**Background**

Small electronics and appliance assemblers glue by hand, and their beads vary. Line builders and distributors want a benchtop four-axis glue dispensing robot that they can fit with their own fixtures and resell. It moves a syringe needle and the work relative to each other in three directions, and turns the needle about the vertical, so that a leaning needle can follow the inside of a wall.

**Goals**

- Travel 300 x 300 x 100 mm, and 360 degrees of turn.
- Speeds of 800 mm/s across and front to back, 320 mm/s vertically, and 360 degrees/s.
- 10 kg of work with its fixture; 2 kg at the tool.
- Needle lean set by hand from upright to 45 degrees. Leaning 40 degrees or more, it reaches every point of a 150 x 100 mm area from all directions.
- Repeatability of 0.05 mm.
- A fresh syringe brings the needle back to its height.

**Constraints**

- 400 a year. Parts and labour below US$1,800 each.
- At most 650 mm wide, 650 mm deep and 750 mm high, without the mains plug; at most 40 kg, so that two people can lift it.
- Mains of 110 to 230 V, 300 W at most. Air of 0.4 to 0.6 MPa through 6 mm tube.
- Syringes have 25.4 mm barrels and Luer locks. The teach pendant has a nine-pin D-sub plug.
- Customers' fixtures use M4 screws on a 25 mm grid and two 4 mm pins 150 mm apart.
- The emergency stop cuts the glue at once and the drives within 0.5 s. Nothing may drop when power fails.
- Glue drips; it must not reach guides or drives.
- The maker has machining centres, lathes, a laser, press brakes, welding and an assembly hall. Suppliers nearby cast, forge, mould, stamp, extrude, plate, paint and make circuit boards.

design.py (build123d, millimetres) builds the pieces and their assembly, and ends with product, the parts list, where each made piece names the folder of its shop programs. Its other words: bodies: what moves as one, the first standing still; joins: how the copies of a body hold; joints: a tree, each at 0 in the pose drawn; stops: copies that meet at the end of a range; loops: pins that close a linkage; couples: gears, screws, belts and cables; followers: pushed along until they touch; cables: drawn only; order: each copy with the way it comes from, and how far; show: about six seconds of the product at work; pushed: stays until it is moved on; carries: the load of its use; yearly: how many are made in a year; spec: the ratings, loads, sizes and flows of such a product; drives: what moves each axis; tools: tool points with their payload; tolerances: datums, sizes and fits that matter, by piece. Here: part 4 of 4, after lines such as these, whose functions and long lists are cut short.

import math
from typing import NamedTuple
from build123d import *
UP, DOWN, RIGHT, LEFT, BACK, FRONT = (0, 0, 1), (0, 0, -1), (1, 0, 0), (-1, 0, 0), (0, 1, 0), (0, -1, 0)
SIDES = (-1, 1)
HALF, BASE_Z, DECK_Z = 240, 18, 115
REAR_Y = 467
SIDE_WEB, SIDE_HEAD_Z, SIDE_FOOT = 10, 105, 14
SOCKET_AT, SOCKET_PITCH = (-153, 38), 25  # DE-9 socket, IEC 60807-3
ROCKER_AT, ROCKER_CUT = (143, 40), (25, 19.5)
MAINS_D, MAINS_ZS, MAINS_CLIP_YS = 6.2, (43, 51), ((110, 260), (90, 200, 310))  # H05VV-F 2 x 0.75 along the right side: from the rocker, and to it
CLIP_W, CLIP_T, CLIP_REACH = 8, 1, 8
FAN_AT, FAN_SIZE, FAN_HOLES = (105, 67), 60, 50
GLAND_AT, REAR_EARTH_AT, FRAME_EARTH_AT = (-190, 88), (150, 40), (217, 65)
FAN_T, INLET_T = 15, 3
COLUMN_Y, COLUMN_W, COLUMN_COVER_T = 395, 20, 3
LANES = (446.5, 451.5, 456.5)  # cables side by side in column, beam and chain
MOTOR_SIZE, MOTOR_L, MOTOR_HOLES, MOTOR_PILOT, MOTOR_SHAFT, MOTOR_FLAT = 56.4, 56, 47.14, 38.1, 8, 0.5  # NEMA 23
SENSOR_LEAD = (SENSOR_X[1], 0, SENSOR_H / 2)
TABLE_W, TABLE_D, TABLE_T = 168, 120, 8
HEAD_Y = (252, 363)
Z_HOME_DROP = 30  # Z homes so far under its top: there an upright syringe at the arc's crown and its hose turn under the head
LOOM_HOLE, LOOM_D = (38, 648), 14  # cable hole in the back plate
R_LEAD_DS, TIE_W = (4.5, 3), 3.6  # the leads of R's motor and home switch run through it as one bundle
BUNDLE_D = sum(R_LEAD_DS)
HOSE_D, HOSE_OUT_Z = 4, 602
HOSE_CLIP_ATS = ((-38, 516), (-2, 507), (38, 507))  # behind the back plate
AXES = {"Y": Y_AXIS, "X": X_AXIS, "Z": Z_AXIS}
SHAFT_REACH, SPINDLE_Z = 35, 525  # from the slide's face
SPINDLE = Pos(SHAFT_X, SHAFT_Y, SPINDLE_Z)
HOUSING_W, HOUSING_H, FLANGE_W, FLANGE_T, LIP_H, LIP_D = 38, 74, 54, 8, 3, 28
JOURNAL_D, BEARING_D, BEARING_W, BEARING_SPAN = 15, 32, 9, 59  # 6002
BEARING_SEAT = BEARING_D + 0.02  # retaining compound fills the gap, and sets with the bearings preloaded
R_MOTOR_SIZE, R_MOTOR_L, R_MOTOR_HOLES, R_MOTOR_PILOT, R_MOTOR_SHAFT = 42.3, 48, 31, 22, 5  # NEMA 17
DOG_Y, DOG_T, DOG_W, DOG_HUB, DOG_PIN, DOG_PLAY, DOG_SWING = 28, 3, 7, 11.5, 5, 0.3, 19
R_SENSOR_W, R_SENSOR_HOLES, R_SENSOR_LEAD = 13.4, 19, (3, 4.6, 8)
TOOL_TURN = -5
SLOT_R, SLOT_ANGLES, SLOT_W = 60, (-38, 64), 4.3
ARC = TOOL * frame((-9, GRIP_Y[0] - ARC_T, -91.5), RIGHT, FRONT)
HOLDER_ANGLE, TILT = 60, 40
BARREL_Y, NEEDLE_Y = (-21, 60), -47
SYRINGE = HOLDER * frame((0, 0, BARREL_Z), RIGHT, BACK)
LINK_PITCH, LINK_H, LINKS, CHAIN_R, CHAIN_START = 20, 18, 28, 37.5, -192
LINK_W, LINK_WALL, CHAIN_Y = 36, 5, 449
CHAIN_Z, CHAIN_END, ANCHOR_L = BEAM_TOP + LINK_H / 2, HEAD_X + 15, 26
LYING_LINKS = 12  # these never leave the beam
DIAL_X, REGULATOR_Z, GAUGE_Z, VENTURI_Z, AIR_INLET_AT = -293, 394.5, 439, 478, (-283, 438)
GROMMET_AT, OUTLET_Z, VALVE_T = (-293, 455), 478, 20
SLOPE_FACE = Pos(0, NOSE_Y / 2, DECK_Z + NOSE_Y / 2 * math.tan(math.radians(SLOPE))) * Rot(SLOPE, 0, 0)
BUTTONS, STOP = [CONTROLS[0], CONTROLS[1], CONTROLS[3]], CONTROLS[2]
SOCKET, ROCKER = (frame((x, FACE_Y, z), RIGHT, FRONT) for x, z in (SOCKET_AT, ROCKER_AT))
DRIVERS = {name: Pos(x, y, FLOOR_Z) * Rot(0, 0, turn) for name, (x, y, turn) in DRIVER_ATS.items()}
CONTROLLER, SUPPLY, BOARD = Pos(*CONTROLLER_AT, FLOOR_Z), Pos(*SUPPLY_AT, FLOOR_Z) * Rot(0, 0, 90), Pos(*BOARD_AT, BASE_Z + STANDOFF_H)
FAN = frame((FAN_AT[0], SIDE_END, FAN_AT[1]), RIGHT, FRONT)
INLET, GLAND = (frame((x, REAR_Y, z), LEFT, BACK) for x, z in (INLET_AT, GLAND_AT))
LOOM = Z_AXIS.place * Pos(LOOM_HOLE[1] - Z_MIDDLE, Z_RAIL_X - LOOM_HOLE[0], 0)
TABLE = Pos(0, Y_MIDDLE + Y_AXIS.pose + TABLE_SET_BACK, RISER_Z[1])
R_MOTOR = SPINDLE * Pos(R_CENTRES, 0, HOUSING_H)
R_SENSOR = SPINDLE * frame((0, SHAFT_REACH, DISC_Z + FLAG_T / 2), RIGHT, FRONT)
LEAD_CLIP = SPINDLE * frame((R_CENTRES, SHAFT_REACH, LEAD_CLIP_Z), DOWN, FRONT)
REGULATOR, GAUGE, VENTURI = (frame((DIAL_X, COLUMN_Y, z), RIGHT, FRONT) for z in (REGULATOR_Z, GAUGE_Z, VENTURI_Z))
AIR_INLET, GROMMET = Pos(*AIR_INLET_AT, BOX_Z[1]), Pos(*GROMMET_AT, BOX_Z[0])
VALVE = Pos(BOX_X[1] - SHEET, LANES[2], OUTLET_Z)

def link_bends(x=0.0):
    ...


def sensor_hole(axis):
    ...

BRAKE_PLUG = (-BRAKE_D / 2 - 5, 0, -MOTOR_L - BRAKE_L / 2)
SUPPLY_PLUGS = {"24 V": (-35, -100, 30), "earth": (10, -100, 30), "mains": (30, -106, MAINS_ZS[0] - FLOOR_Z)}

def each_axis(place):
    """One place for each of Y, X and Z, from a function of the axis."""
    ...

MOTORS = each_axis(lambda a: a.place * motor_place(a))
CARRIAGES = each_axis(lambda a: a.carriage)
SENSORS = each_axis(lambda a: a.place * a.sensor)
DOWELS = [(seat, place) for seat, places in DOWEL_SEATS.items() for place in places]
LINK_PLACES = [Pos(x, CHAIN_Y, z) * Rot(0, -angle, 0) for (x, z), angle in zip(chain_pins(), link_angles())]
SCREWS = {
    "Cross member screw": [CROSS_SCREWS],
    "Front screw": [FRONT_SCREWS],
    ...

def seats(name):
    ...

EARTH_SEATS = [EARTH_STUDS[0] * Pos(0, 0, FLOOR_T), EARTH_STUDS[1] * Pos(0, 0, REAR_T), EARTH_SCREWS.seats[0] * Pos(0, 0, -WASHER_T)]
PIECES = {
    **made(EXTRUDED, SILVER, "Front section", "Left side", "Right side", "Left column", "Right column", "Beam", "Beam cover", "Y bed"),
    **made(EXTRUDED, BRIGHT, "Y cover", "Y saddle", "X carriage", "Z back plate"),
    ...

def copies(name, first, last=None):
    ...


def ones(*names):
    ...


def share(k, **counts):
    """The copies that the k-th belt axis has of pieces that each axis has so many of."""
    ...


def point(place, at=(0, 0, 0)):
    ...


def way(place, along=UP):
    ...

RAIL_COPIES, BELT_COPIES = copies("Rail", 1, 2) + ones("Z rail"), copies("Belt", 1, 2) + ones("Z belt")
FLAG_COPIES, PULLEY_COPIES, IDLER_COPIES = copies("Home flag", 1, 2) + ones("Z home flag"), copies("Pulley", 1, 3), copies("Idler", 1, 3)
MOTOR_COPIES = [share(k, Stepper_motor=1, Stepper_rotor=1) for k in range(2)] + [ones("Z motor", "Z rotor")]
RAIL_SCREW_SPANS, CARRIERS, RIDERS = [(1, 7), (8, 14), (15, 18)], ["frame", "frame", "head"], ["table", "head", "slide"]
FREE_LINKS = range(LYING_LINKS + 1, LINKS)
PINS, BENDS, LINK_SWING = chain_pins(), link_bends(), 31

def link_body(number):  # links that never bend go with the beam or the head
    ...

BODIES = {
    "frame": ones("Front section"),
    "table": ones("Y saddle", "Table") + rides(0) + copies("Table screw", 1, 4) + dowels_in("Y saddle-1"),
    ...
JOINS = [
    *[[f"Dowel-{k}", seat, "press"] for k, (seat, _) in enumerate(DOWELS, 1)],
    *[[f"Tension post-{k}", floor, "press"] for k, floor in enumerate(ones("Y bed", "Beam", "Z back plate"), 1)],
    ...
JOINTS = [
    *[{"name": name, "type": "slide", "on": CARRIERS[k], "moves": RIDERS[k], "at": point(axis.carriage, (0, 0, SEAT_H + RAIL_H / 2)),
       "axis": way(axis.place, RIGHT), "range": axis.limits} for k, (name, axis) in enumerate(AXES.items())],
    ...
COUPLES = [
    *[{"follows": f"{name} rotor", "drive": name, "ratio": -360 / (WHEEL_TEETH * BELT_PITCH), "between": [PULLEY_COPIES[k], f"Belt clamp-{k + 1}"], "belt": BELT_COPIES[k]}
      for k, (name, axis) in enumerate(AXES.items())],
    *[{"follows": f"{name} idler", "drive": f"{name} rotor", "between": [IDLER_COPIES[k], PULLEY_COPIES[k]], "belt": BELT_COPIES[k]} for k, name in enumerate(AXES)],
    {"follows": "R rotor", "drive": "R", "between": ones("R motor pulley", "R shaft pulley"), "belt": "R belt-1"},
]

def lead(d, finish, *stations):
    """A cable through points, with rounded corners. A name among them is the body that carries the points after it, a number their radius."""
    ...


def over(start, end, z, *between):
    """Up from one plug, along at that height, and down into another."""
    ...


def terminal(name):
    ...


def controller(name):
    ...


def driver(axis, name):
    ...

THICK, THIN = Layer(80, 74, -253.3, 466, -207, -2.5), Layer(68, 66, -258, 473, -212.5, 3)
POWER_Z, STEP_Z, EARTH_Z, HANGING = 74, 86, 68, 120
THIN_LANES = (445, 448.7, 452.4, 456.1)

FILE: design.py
def up_the_column(layer, plug, x, lane, top=None):
    return [plug, (*plug[:2], layer.base_z), (x, plug[1] + 36, layer.base_z), (x, lane, layer.base_z), (layer.column_x, lane, layer.way_z), (layer.column_x, lane, top or layer.beam_z)]


def through_chain(layer, lane, z=None):
    stations = [(layer.rise_x, lane, z or layer.beam_z), (layer.rise_x, lane, CHAIN_Z + layer.chain)]
    for n in (LYING_LINKS, *FREE_LINKS, LINKS):
        stations += [link_body(n), point(LINK_PLACES[n - 1], (LINK_PITCH / 2, lane - CHAIN_Y, layer.chain))]
    return stations


def to_slide(d, side, y):
    """One of R's two leads, on its side of their bundle: through the head's grommet, round the free bow, and down into the clip."""
    off = side * (BUNDLE_D - d) / 2
    x, z, eye = LOOM.position.X, LOOM_Z + off, point(LEAD_CLIP, (0, 0, CLIP_T + BUNDLE_D / 2 - off))
    return [(x, y, z), 16, (x, 335, z), (-19, 258, z + 2), (-56, 258, z + 6), "slide", (*eye[:2], z + 6), round(3.3 * d), (*eye[:2], 609)]


def from_button(place, length, straight=14):
    return [point(place, (0, 0, -length)), point(place, (0, 0, -length - straight))]


HOOD_THICK_Z, HOOD_THIN_Z = (CHAIN_Z + 2 * CHAIN_R - layer.chain for layer in (THICK, THIN))
MOTOR_PLUGS = [point(place, (-MOTOR_SIZE / 2 - 7, 0, -12)) for place in MOTORS] + [point(R_MOTOR, (0, R_MOTOR_SIZE / 2 + 5, -35))]
SENSOR_ENDS = [point(place, SENSOR_LEAD) for place in SENSORS] + [point(R_SENSOR, R_SENSOR_LEAD)]
SENSOR_BENDS = each_axis(lambda a: point(a.place * sensor_hole(a), (2, 0, SENSOR_LEAD[2])))
BRAKE_END = point(MOTORS[2], BRAKE_PLUG)
ROCKER_TABS = [point(ROCKER, (s * 5.5, MAINS_ZS[0] - ROCKER_AT[1], -25)) for s in SIDES]
INLET_TABS = {name: point(INLET, (x, y, -45)) for name, x, y in (("mains", -7, -10), ("earth", 7, -14))}
MAINS_X, MAINS_END = HALF - SIDE_WEB - CLIP_T - MAINS_D / 2, point(SUPPLY, SUPPLY_PLUGS["mains"])
HOSE_Y, (HOSE_IN_Z, _, HOSE_RUN_Z) = HEAD_Y[1] + CLIP_T + HOSE_D / 2, [z for _, z in HOSE_CLIP_ATS]
LOOM_Z, LUG_R = LOOM_HOLE[1], 3.3
STUD_LUGS = {name: point(EARTH_SEATS[0], (x * LUG_R, y * LUG_R, 4.5)) for name, x, y in (("rear", 0, 1), ("supply", -1, 0), ("frame", 1, 0))}
INLET_LUG, REAR_LUG = (point(EARTH_SEATS[1], (0, s * LUG_R, 4.5)) for s in (1, -1))
FRAME_LUG = point(EARTH_SEATS[2], (0, LUG_R, 2.5))
BLACK, GREY_LEAD, AIR, HOSE = "black rubber", "grey plastic", "#3a7fd0 plastic", "#d9dbda plastic"

# Rails
# 230 V, 3.15 A: fused inlet, two-pole rocker, power supply. Live and neutral run in sheathed cable, clipped to the right side.
# Earth: inlet to the stud beside it in the rear panel, on to the stud in the floor, and from there one wire each to power supply
#   and front cross member. Paint is masked round both studs.
# 24 V, 14.6 A: power supply to the relay board, which feeds controller (0.2 A) and fan (0.1 A) all the time.
# 24 V held, 0.5 A fuse: through the stop button's first contact and a relay that the middle button (reset) latches. It feeds the
#   valve (0.1 A) and the Z brake (0.17 A), each through a transistor that the controller switches. The brake's signal also runs
#   through the Z driver's brake output, in its step lead, so the brake shuts when that driver trips or its supply sags under 20 V.
# 24 V drives, 10 A fuse: through the main relay, which the held rail pulls in, and then a soft-start transistor, which the stop
#   button's second contact keeps on. It feeds the drivers of X, Y, Z (2.8 A a phase) and R (1.7 A).
# Stop: valve and brake lose their power at once. The second contact also tells the controller, which ramps the axes down (0.15 s and
#   60 mm for the full table at full speed); after 0.4 s relay and transistor each cut the drives. Only reset brings them back.
# Each driver has a twisted pair of 0.75 mm2 from the board, step and direction from the controller, and 4 x 0.34 mm2 to its motor.
# Each home switch has three cores to its axis' home input, start and purge two each to inputs of the controller; the pendant socket goes to its serial port.
# The controller's lead to the board also carries its glue and brake outputs, the stop contact, and the voltages behind relay and
#   transistor, by which it finds one that has stuck. There are no encoders: the axes home and count steps.
# R's two leads are tied in the sleeve of the head's grommet and clipped to the slide; their bow between rolls clear of the turning parts.
# Leads end in plugs or ring lugs, and are tied to both end brackets of the chain; plugs, lugs and those ties are left off
CABLES = [
    lead(MAINS_D, "white plastic", INLET_TABS["mains"], (INLET_TABS["mains"][0], 410, INLET_TABS["mains"][2]), (197, 392, MAINS_ZS[1]), (197, 362, MAINS_ZS[1]),
         (MAINS_X, 328, MAINS_ZS[1]), (MAINS_X, 46, MAINS_ZS[1]), (ROCKER_TABS[1][0], 46, MAINS_ZS[0]), ROCKER_TABS[1]),
    lead(MAINS_D, "white plastic", ROCKER_TABS[0], (ROCKER_TABS[0][0], 54, MAINS_ZS[0]), (MAINS_X, 54, MAINS_ZS[0]), (MAINS_X, *MAINS_END[1:]), MAINS_END),
    lead(2.5, "green plastic", INLET_TABS["earth"], (INLET_TABS["earth"][0], 410, INLET_TABS["earth"][2]), (INLET_LUG[0], 410, INLET_LUG[2]), INLET_LUG),
    lead(2.5, "green plastic", REAR_LUG, (REAR_LUG[0], STUD_LUGS["rear"][1], REAR_LUG[2]), (*STUD_LUGS["rear"][:2], REAR_LUG[2]), STUD_LUGS["rear"]),
    lead(2.5, "green plastic", *over(STUD_LUGS["supply"], point(SUPPLY, SUPPLY_PLUGS["earth"]), EARTH_Z)),
    lead(2.5, "green plastic", STUD_LUGS["frame"], (*STUD_LUGS["frame"][:2], EARTH_Z), (FRAME_LUG[0], 320, FRAME_LUG[2]), FRAME_LUG),
    *[lead(3, colour, *over(point(SUPPLY * Pos(s * 4, s * 2, 0), SUPPLY_PLUGS["24 V"]), point(Pos(terminal("supply")), (0, -s * 2.54, 0)), 68 + 3 * s))
      for s, colour in zip(SIDES, ("red plastic", "black plastic"))],
    *[lead(3.5, "red plastic", *over(terminal(name), driver(name, "power"), POWER_Z + 1)) for name in DRIVERS],
    *[lead(3, GREY_LEAD, *over(controller(f"step {name}"), driver(name, "step"), STEP_Z)) for name in DRIVERS],
    lead(4, GREY_LEAD, *over(terminal("controller"), controller("power"), 74)),
    lead(2.5, BLACK, point(FAN, (25, 15, FAN_T)), (FAN_AT[0] + 25, 320, FAN_AT[1] + 15), (*terminal("fan")[:2], FAN_AT[1] + 15), terminal("fan")),
    lead(4, BLACK, *from_button(STOP, 34, 8), (STOP.position.X, 85, 68), (*terminal("stop")[:2], 68), terminal("stop")),
    lead(3, BLACK, *from_button(BUTTONS[0], 24), (76, 0, 69), (76, 45, 69), (*controller("start")[:2], 67), controller("start")),
    *[lead(3, BLACK, *from_button(button, 24), (button.position.X, 45, 72), (*end[:2], 72), end) for button, end in zip(BUTTONS[1:], (terminal("reset"), controller("purge")))],
    lead(4, GREY_LEAD, point(SOCKET, (0, 0, -15)), point(SOCKET, (0, 0, -21)), (SOCKET_AT[0], 70, 72), (*controller("pendant")[:2], 72), controller("pendant")),

    lead(4.5, BLACK, driver("Y", "motor"), (*driver("Y", "motor")[:2], THICK.base_z), (76, 350, THICK.base_z), (76, *MOTOR_PLUGS[0][1:]), MOTOR_PLUGS[0]),
    lead(4.5, BLACK, *up_the_column(THICK, driver("X", "motor"), -116, LANES[2], 456), (90, LANES[2], 456), (130, *MOTOR_PLUGS[1][1:]), MOTOR_PLUGS[1]),
    lead(4.5, BLACK, *up_the_column(THICK, driver("Z", "motor"), -150, LANES[0]), *through_chain(THICK, LANES[0]), (-90, LANES[0], HOOD_THICK_Z),
         (-90, MOTOR_PLUGS[2][1], 591), (-27, MOTOR_PLUGS[2][1], 591), (-27, *MOTOR_PLUGS[2][1:]), MOTOR_PLUGS[2]),
    lead(R_LEAD_DS[0], BLACK, *up_the_column(THICK, driver("R", "motor"), -134, LANES[1]), *through_chain(THICK, LANES[1]), (-96, LANES[1], HOOD_THICK_Z),
         (-96, 404, 598), (LOOM.position.X, 404, 598), *to_slide(R_LEAD_DS[0], -1, 404), HANGING, (*MOTOR_PLUGS[3][:2], 582), MOTOR_PLUGS[3]),
    lead(3, BLACK, *up_the_column(THIN, terminal("brake"), -74, THIN_LANES[0]), *through_chain(THIN, THIN_LANES[0]), (-86, THIN_LANES[0], HOOD_THIN_Z),
         (-86, 425, HOOD_THIN_Z), (-36, 425, HOOD_THIN_Z), (-36, *BRAKE_END[1:]), BRAKE_END),
    lead(3, GREY_LEAD, SENSOR_ENDS[0], SENSOR_BENDS[0], (*SENSOR_BENDS[0][:2], 80), (*controller("home Y")[:2], 80), controller("home Y")),
    lead(3, GREY_LEAD, *up_the_column(THIN, controller("home X"), -78, THIN_LANES[3], 467), (-150, THIN_LANES[3], 467), (SENSOR_BENDS[1][0], THIN_LANES[3], SENSOR_BENDS[1][2]),
         SENSOR_BENDS[1], SENSOR_ENDS[1]),
    lead(3, GREY_LEAD, *up_the_column(THIN, controller("home Z"), -86, THIN_LANES[2]), *through_chain(THIN, THIN_LANES[2]), (-96, THIN_LANES[2], HOOD_THIN_Z),
         (-96, 410, HOOD_THIN_Z), (SENSOR_BENDS[2][0], 410, SENSOR_BENDS[2][2]), SENSOR_BENDS[2], SENSOR_ENDS[2]),
    lead(R_LEAD_DS[1], GREY_LEAD, *up_the_column(THIN, controller("home R"), -82, THIN_LANES[1]), *through_chain(THIN, THIN_LANES[1]), (-91, THIN_LANES[1], HOOD_THIN_Z),
         (-91, 418, HOOD_THIN_Z), (LOOM.position.X, 418, HOOD_THIN_Z), *to_slide(R_LEAD_DS[1], 1, 418), (-59, 311, 609), (-59, *SENSOR_ENDS[3][1:]), SENSOR_ENDS[3]),

    # The valve's lead hangs from the air box to the gland in the rear panel.
    lead(4, BLACK, point(VALVE, (-10, -1.5, -46)), point(VALVE, (-10, -1.5, -66)), point(GROMMET, (0, 0, 28)), HANGING, point(GROMMET, (0, 0, -14)), (-304, 472, 288),
         (-277, 488, 234), (-242, 500, 182), (-208, 512, 114), 16, point(GLAND, (0, 0, 44)), (GLAND_AT[0], 345, GLAND_AT[1]), (terminal("valve")[0], 340, GLAND_AT[1]),
         (*terminal("valve")[:2], GLAND_AT[1]), terminal("valve")),
    # Air: inlet, regulator, gauge and venturi, valve, then along the chain and round the head to the syringe.
    # The venturi sucks on the valve's exhaust. Three clips hold the hose and its spare loop to the head, clear of the beam; from the last
    # it stands forward in a free bow, which is long enough for all of Z and R.
    lead(6, AIR, point(AIR_INLET, (0, 0, -16)), (*AIR_INLET_AT, REGULATOR_Z + 27)),
    lead(4, AIR, point(REGULATOR, (0, 27, -42)), point(GAUGE, (0, 0, -42)), point(GAUGE, (0, 0, -28))),
    lead(4, AIR, point(REGULATOR, (-15, 27, -30)), point(REGULATOR, (-15, 41, -30)), point(VENTURI, (-15, -23, -55)), point(VENTURI, (-15, 0, -55)), point(VENTURI, (-15, 0, -36))),
    lead(4, AIR, point(REGULATOR, (-13, 5, -52)), point(REGULATOR, (-13, 5, -65.5)), (DIAL_X - 13, COLUMN_Y + 65.5, OUTLET_Z), point(VALVE, (-VALVE_T, 4, 0))),
    lead(4, AIR, point(VENTURI, (16, 0, -22)), (DIAL_X + 16, LANES[2] - 10, OUTLET_Z)),
    lead(HOSE_D, HOSE, point(VALVE, (3, 0, 0)), *through_chain(THICK, LANES[2], OUTLET_Z), (-84, LANES[2], HOOD_THICK_Z), (-102, LANES[2], HOSE_OUT_Z),
         (-126, LANES[2], HOSE_OUT_Z), HANGING, (-146, 430, 555), 14, (-128, HOSE_Y, HOSE_IN_Z), (-78, HOSE_Y, HOSE_IN_Z), (-78, HOSE_Y + 28, 513),
         (-188, HOSE_Y + 28, 519), (-188, HOSE_Y, 517), (-120, HOSE_Y, HOSE_RUN_Z), (-3, HOSE_Y, HOSE_RUN_Z), HANGING, (3, 290, 484), "slide", (8, 98, 446), (22, 68, 392),
         "holder", point(SYRINGE, (0, -75, BARREL_Y[1] + 55)), 20, point(SYRINGE, (0, 0, BARREL_Y[1] + 45)), point(SYRINGE, (0, 0, BARREL_Y[1] + 25))),
]


# ================================================================ Product: order of assembly
def put(names, towards=UP, travel=30):
    return [{"put": [names] if isinstance(names, str) else names, "from": list(towards), "travel": travel}]


def steer(names, *path):
    return [{"put": [names] if isinstance(names, str) else names, "path": [list(move) for move in path]}]


def lay(name, how="wound"):
    # A belt is laid round its slackened wheels, a rubber ring is bent into place, and a chain link snaps onto the last
    return [{"put": [name], "in_place": how}]


def group(name, *steps):
    return [{"group": name, "steps": sum(steps, [])}]


def tighten(name, first=1, last=None):
    """Steps for those copies of a screw: one for each way that they come from."""
    ways = {}
    for number, seat in list(enumerate(seats(name), 1))[first - 1:last]:
        ways.setdefault(tuple(way(seat)), []).append(f"{name}-{number}")
    return [step for towards, names in ways.items() for step in put(names, towards, SCREWS[name][0].length + 2)]


def tighten_share(name, k, count):
    return tighten(name, k * count + 1, k * count + count)


def press_dowels(copy):
    return [step for k, (seat, place) in enumerate(DOWELS, 1) if seat == copy for step in put(f"Dowel-{k}", way(place))]


def opposite(towards):
    return [-v for v in towards]


def fit_axis(k):
    """Rail, motor, idler and home switch on the floor of the k-th belt axis, with the guide blocks and end stops."""
    name, axis = list(AXES.items())[k]
    up, n = way(axis.place), k + 1
    return [
        *put(RAIL_COPIES[k], up), *tighten("Rail screw", *RAIL_SCREW_SPANS[k]),
        *put(share(k, Guide_block=2), way(axis.place, LEFT), axis.rail / 2 + axis.pose + 80),
        *put(share(k, End_stop=2), up), *tighten_share("End stop screw", k, 2), *put(share(k, Buffer=2), up),
        *put(f"@{name} motor", opposite(up), 70), *tighten_share("Motor screw", k, 4),
        *put(f"Tension post-{n}", up), *put(f"@{name} tensioner", up), *tighten_share("Tension screw", k, 2), *tighten_share("Jack screw", k, 1),
        *put(f"Home switch-{n}", up), *tighten_share("Small screw", k, 2),
    ]


def axis_groups(k):
    name, axis = list(AXES.items())[k]
    up, n = way(axis.place), k + 1
    return [
        *group(f"{name} motor", put(MOTOR_COPIES[k]), put(PULLEY_COPIES[k], up), tighten_share("Pulley screw", k, 1)),
        *group(f"{name} tensioner", put(f"Tension block-{n}"), put([IDLER_COPIES[k], f"Idler bearing-{n}"], up), tighten_share("Idler screw", k, 1)),
        *group(f"{name} clamp", put(f"Belt clamp-{n}"), put(f"Belt clamp plate-{n}", up), tighten_share("Clamp plate screw", k, 2)),
    ]


def carriage_group(k, name):
    up = way(CARRIAGES[k])
    return group(name, put(f"{name}-1"), press_dowels(f"{name}-1"), put(FLAG_COPIES[k], opposite(up)), tighten_share("Flag screw", k, 2))


def fit_carriage(k, name):  # the belt's ends are clamped on the bench, and clamp and belt then go in together
    up = way(CARRIAGES[k])
    return [*put(f"@{list(AXES)[k]} clamp", up), *lay(BELT_COPIES[k]), *put(f"@{name}", up, 50), *tighten_share("Block screw", k, 4), *tighten_share("Clamp screw", k, 2)]


SLOPE_UP, TOOL_FRONT, BARREL_UP = way(SLOPE_FACE), way(ARC), way(SYRINGE)
ORDER = [
    *[step for k in range(len(AXES)) for step in axis_groups(k)],
    *carriage_group(0, "Y saddle"), *carriage_group(1, "X carriage"), *carriage_group(2, "Z slide"),
    *group("rear cross member", put("Cross member-2"), press_dowels("Cross member-2")),
    *group("right side", put("Right side-1"), put(copies("Mains cable clip", 1, 5), LEFT), tighten("Clip screw", 1, 5)),
    *group("front", put("Front section-1"), put(copies("Push button", 1, 3) + ones("Stop collar"), SLOPE_UP), put(ones("Emergency stop switch", "Emergency stop button"), SLOPE_UP, 40),
           put(copies("Switch nut", 1, 4), opposite(SLOPE_UP), 34), put(ones("Mains switch", "Mains rocker"), FRONT), steer(ones("Pendant socket", "Pendant socket insert"), (0, 8, 0), (0, 0, 12), (0, 40, 0)),
           put(copies("Socket post", 1, 2), FRONT)),
    *group("Y unit", put("Y bed-1"), fit_axis(0), fit_carriage(0, "Y saddle")),
    *group("X unit", put("Beam-1"), press_dowels("Beam-1"), fit_axis(1), fit_carriage(1, "X carriage"), put("Motor cover-1", BACK, 40), tighten("Sheet screw", 5, 8)),
    *group("R drive", put("R motor plate-1"), put(ones("R motor", "R rotor"), DOWN), tighten("R motor screw"), put("Stop dog-1"), put("Dog screw-1")),
    # R's endless belt does not pass over a flange, so it is laid round the loose pulleys, and all three go on together.
    *group("R belt stage", put(ones("R shaft pulley", "R motor pulley")), lay("R belt-1")),
    *group("R spindle", put("R shaft-1"), put(ones("Bearing inner ring", "Bearing outer ring"), UP, 110), put("Bearing spacer-1", UP, 100), put(["Bearing inner ring-2", "Bearing outer ring-2"], UP, 50),
           put("R housing-1", DOWN, 245)),
    *group("Z unit", put("Z back plate-1"), put("Chain shelf-1", BACK), tighten("Back plate screw", 5, 7), put("Chain end-1"), tighten("Small screw", 11, 12),
           fit_axis(2), put(copies("Hose clip", 1, 3), BACK), tighten("Clip screw", 6, 8)),
    *group("head shell", put("Head cover-1"), put("Head top-1"), put("Head floor-1", DOWN)),
    *group("floor", put("Floor panel-1"), put(copies("Standoff", 1, 4) + ones("Earth stud"), DOWN), put(copies("Foot nut", 1, 2) + ones("Earth washer")), put("Earth nut-1"),
           put(copies("Stepper driver", 1, 4) + ones("Motion controller", "Power supply", "Relay board")), tighten("Unit screw"), tighten("Supply screw"), tighten("Board screw")),
    *group("rear", put("Rear panel-1"), put("Earth stud-2", BACK), put(["Earth washer-2", "Fan-1"], FRONT), put(ones("Mains inlet", "Cable gland"), BACK, 50),
           tighten("Fan screw"), tighten("Inlet screw"), put(copies("Fan nut", 1, 4) + copies("Inlet nut", 1, 2) + ["Earth nut-2", "Gland nut-1"], FRONT)),
    *group("left cover", put("Left column cover-1"), put(copies("Air box nut", 1, 2), RIGHT)),
    *group("lid", put("Air box lid-1"), put(copies("Lid nut", 1, 2)), put(copies("Lid nut", 3, 4), DOWN)),
    *group("air", put("Air box-1"), put(ones("Gauge", "Gauge dial", "Gauge hand", "Gauge window"), FRONT), put("Gauge nut-1", BACK, 75), put(ones("Regulator", "Venturi"), BACK, 100),
           put(ones("Regulator nut", "Venturi nut"), FRONT), put("Air inlet-1"), steer("Air inlet nut-1", (0, 0, -16), (0, 40, 0)), lay("Grommet-1", "opened"), lay("Cable tie-1", "tied")),
    *group("adapter", put("Air adapter-1"), lay("Adapter seal-1", "opened")),
    *group("tool", put("Shaft clamp-1"), put("Arc bracket-1", TOOL_FRONT), tighten("Arc screw"), put("Tilt washer-1", opposite(TOOL_FRONT)), put("Syringe holder-1", TOOL_FRONT), tighten("Tilt screw")),

    *put("Cross member-1"), *press_dowels("Cross member-1"), *put("@front", FRONT), *tighten("Front screw"), *put("Earth washer-3", BACK), *tighten("Earth screw"),
    *put("Left side-1", LEFT), *put("@rear cross member", RIGHT), *put("@right side", RIGHT), *tighten("Cross member screw"),
    *put("Left cap-1", LEFT), *put("Right cap-1", RIGHT), *tighten("Cap screw"),
    *put("@Y unit", UP, 90), *tighten("Bed screw"), *put("@floor", DOWN, 60), *tighten("Panel screw", 1, 10),
    *[step for k in range(1, 5) for step in put([f"Foot-{k}", f"Foot pad-{k}"], DOWN)], *put("@rear", BACK, 50), *tighten("Panel screw", 11, 14),
    *put("Y end plate-1", FRONT), *put("Y end plate-2", BACK), *tighten("End plate screw"), *put("Y cover-1"), *tighten("Cover screw", 5, 8), *put("Table-1"), *tighten("Table screw"),
    *press_dowels("Left side-1"), *press_dowels("Right side-1"), *put("Left column-1", LEFT), *put("@X unit", RIGHT), *put("Right column-1", RIGHT), *tighten("Column screw"),
    *put("Beam cover-1", FRONT, 40), *tighten("Cover screw", 1, 4),
    *put("Chain anchor-1"), *tighten("Small screw", 9, 10),
    *put("@Z unit", FRONT, 110), *tighten("Back plate screw", 1, 4), *fit_carriage(2, "Z slide"),

    *put("@R spindle", FRONT), *tighten("Housing screw"), *put(ones("Wave washer", "Pulley spacer"), UP, 40), *put("@R drive", UP, 100), *tighten("R plate screw"),
    *put("R home switch-1"), *tighten("Small screw", 7, 8), *put("Stop finger-1"),
    *put("@R belt stage"), *tighten("Pulley screw", 4, 5), *put("Flag disc-1"), *put("Locknut-1"),
    *[step for link in copies("Chain link", 1, LINKS) for step in lay(link, "opened")],
    # The leads are laid and plugged, and the axes tried with a dial gauge, while head, column and base are still open.
    *put("Lead clip-1", FRONT), *tighten("Clip screw", 9), *lay("Head grommet-1", "opened"), *lay("Lead tie-1", "tied"),
    *put("@head shell", FRONT, 120), *tighten("Head cover screw", 1, 8), *put("Head hood-1", UP, 105), *tighten("Head cover screw", 9, 12),
    *put("@left cover", LEFT), *put("Right column cover-1", RIGHT), *tighten("Column cover screw"), *put(copies("Column cap", 1, 2)), *tighten("Sheet screw", 1, 4),
    *put("@air", LEFT), *tighten("Panel screw", 15, 16), *steer("Dispensing valve-1", (-4, 0, 0), (0, 30, 0)), *put(copies("Valve washer", 1, 2), LEFT), *tighten("Valve screw"),
    *put("@lid", LEFT, 70), *tighten("Sheet screw", 9, 12),
    *[step for s, deck in zip(SIDES, ones("Left deck", "Right deck")) for step in steer(deck, (0, 0, 3), (s * 10, 0, 0), (0, 0, 20), (0, REAR_Y, 0))], *tighten("Deck screw"),
    *put("Shaft key-1", FRONT), *put("@tool", DOWN), *put("Shaft end washer-1", DOWN), *tighten("Shaft end screw"), *tighten("Pinch screw"),
    *put(ones("Syringe", "Syringe piston", "Needle"), BARREL_UP, 90), *tighten("Barrel screw"), *tighten("Needle screw"),
    {**put("@adapter", BARREL_UP)[0], "turn": {"at": point(SYRINGE), "axis": BARREL_UP, "angle": 90}},
]

NEEDLE_TIP = point(SYRINGE, (0, 0, NEEDLE_Y))
BEAD_R, BEAD_Z, X_STEP = 50, -95, 10


def on_bead(turn):
    tip = point(SPINDLE * Rot(0, 0, turn) * SPINDLE.inverse(), NEEDLE_TIP)
    angle = math.radians(turn + TOOL_TURN)
    return {"X": BEAD_R * math.cos(angle) - tip[0], "Y": tip[1] - TABLE.position.Y - BEAD_R * math.sin(angle), "Z": BEAD_Z, "R": turn}


def show(*moves):
    steps, before = [], dict.fromkeys("XYZR", 0)
    for pose, seconds in moves:
        pose = {**before, **pose}
        count = max(1, math.ceil(abs(pose["X"] - before["X"]) / X_STEP))
        for k in range(1, count + 1):
            axes = {name: before[name] + (pose[name] - before[name]) * k / count for name in pose}
            bends = link_bends(axes["X"])
            axes.update({link_body(n): bends[n - 1] - BENDS[n - 1] for n in FREE_LINKS})
            steps.append({"move": {name: round(value, 3) for name, value in axes.items()}, "seconds": round(seconds / count, 3), "steady": True})
        before = pose
    return steps


product = {
    "name": "Benchtop four-axis glue dispensing robot",
    "yearly": 400,
    "pieces": PIECES,
    "bodies": BODIES,
    "joins": JOINS,
    "joints": JOINTS,
    "stops": [{"joint": "tilt", "at": HOLDER_ANGLE - angle, "between": ones("Tilt screw", "Arc bracket")} for angle in SLOT_ANGLES]
    + [{"joint": "dog", "at": s * DOG_SWING, "between": ones("Stop dog", "Z slide")} for s in SIDES],
    "loops": [{"between": [link_body(LINKS - 1), "head"], "at": [PINS[-2][0], CHAIN_Y, PINS[-2][1]], "axis": list(FRONT)}],
    "couples": COUPLES,
    "followers": [{"joint": "dog", "between": ones("Stop dog", "Stop finger"), "pushed": True}],
    # 1.2 N m on a 60 mm turn is 125 N; 0.45 N m through 20 : 60 is 1.3 N m. Half is left at the 800 rpm of X and Y, two thirds at Z's 320.
    # The brake holds 157 N; slide, tool and payload weigh 40 N.
    "drives": [
        {"joint": "Y", "by": MOTOR_COPIES[0], "rated": 60, "peak": 125, "speed": 800},
        {"joint": "X", "by": MOTOR_COPIES[1], "rated": 60, "peak": 125, "speed": 800},
        {"joint": "Z", "by": MOTOR_COPIES[2], "rated": 80, "peak": 125, "speed": 320, "brake": True},
        {"joint": "R", "by": ones("R motor", "R rotor"), "rated": 0.8, "peak": 1.3, "speed": 360},
    ],
    "tools": [{"on": "Needle-1", "at": NEEDLE_TIP, "payload_kg": 2}, {"on": "Table-1", "at": point(TABLE, (0, 0, TABLE_T)), "payload_kg": 10}],
    "carries": [{"on": ["Table-1"], "newtons": 100}],
    "spec": {"grams": 34000, "volts": 230, "watts": 300,
             # X stalls with the tool against a fixture; the syringe takes the whole supply pressure.
             "loads": [{"on": "Syringe holder-1", "newtons": 125, "way": list(RIGHT)}, {"in": "Syringe-1", "bar": 6}]},
    "tolerances": {
        "R housing": {"general": "ISO 2768-mK", "datums": [[0, SHAFT_REACH, HOUSING_H - 9], [0, 0, HOUSING_H / 2]],
                      "features": [{"at": [0, 0, HOUSING_H / 2], "d": BEARING_SEAT, "size": "H7", "ra": 0.8}]},
        "R shaft": {"general": "ISO 2768-mK", "features": [{"at": [0, 0, LIP_H + BEARING_W / 2], "d": JOURNAL_D, "size": "js6", "ra": 0.4}]},
    },
    "cables": CABLES,
    "order": ORDER,
    "show": show(({"Z": -Z_HOME_DROP}, 0.2), ({**on_bead(-180), "Z": -Z_HOME_DROP}, 0.8), ({"Z": BEAD_Z}, 0.4), *[(on_bead(turn), 0.08) for turn in range(-170, 181, 10)],
                 ({"Z": -Z_HOME_DROP}, 0.4), ({"X": 200, "Y": -110, "R": 90}, 0.8), ({"X": 0, "Y": 0, "Z": 0, "R": 0}, 0.8)),
}
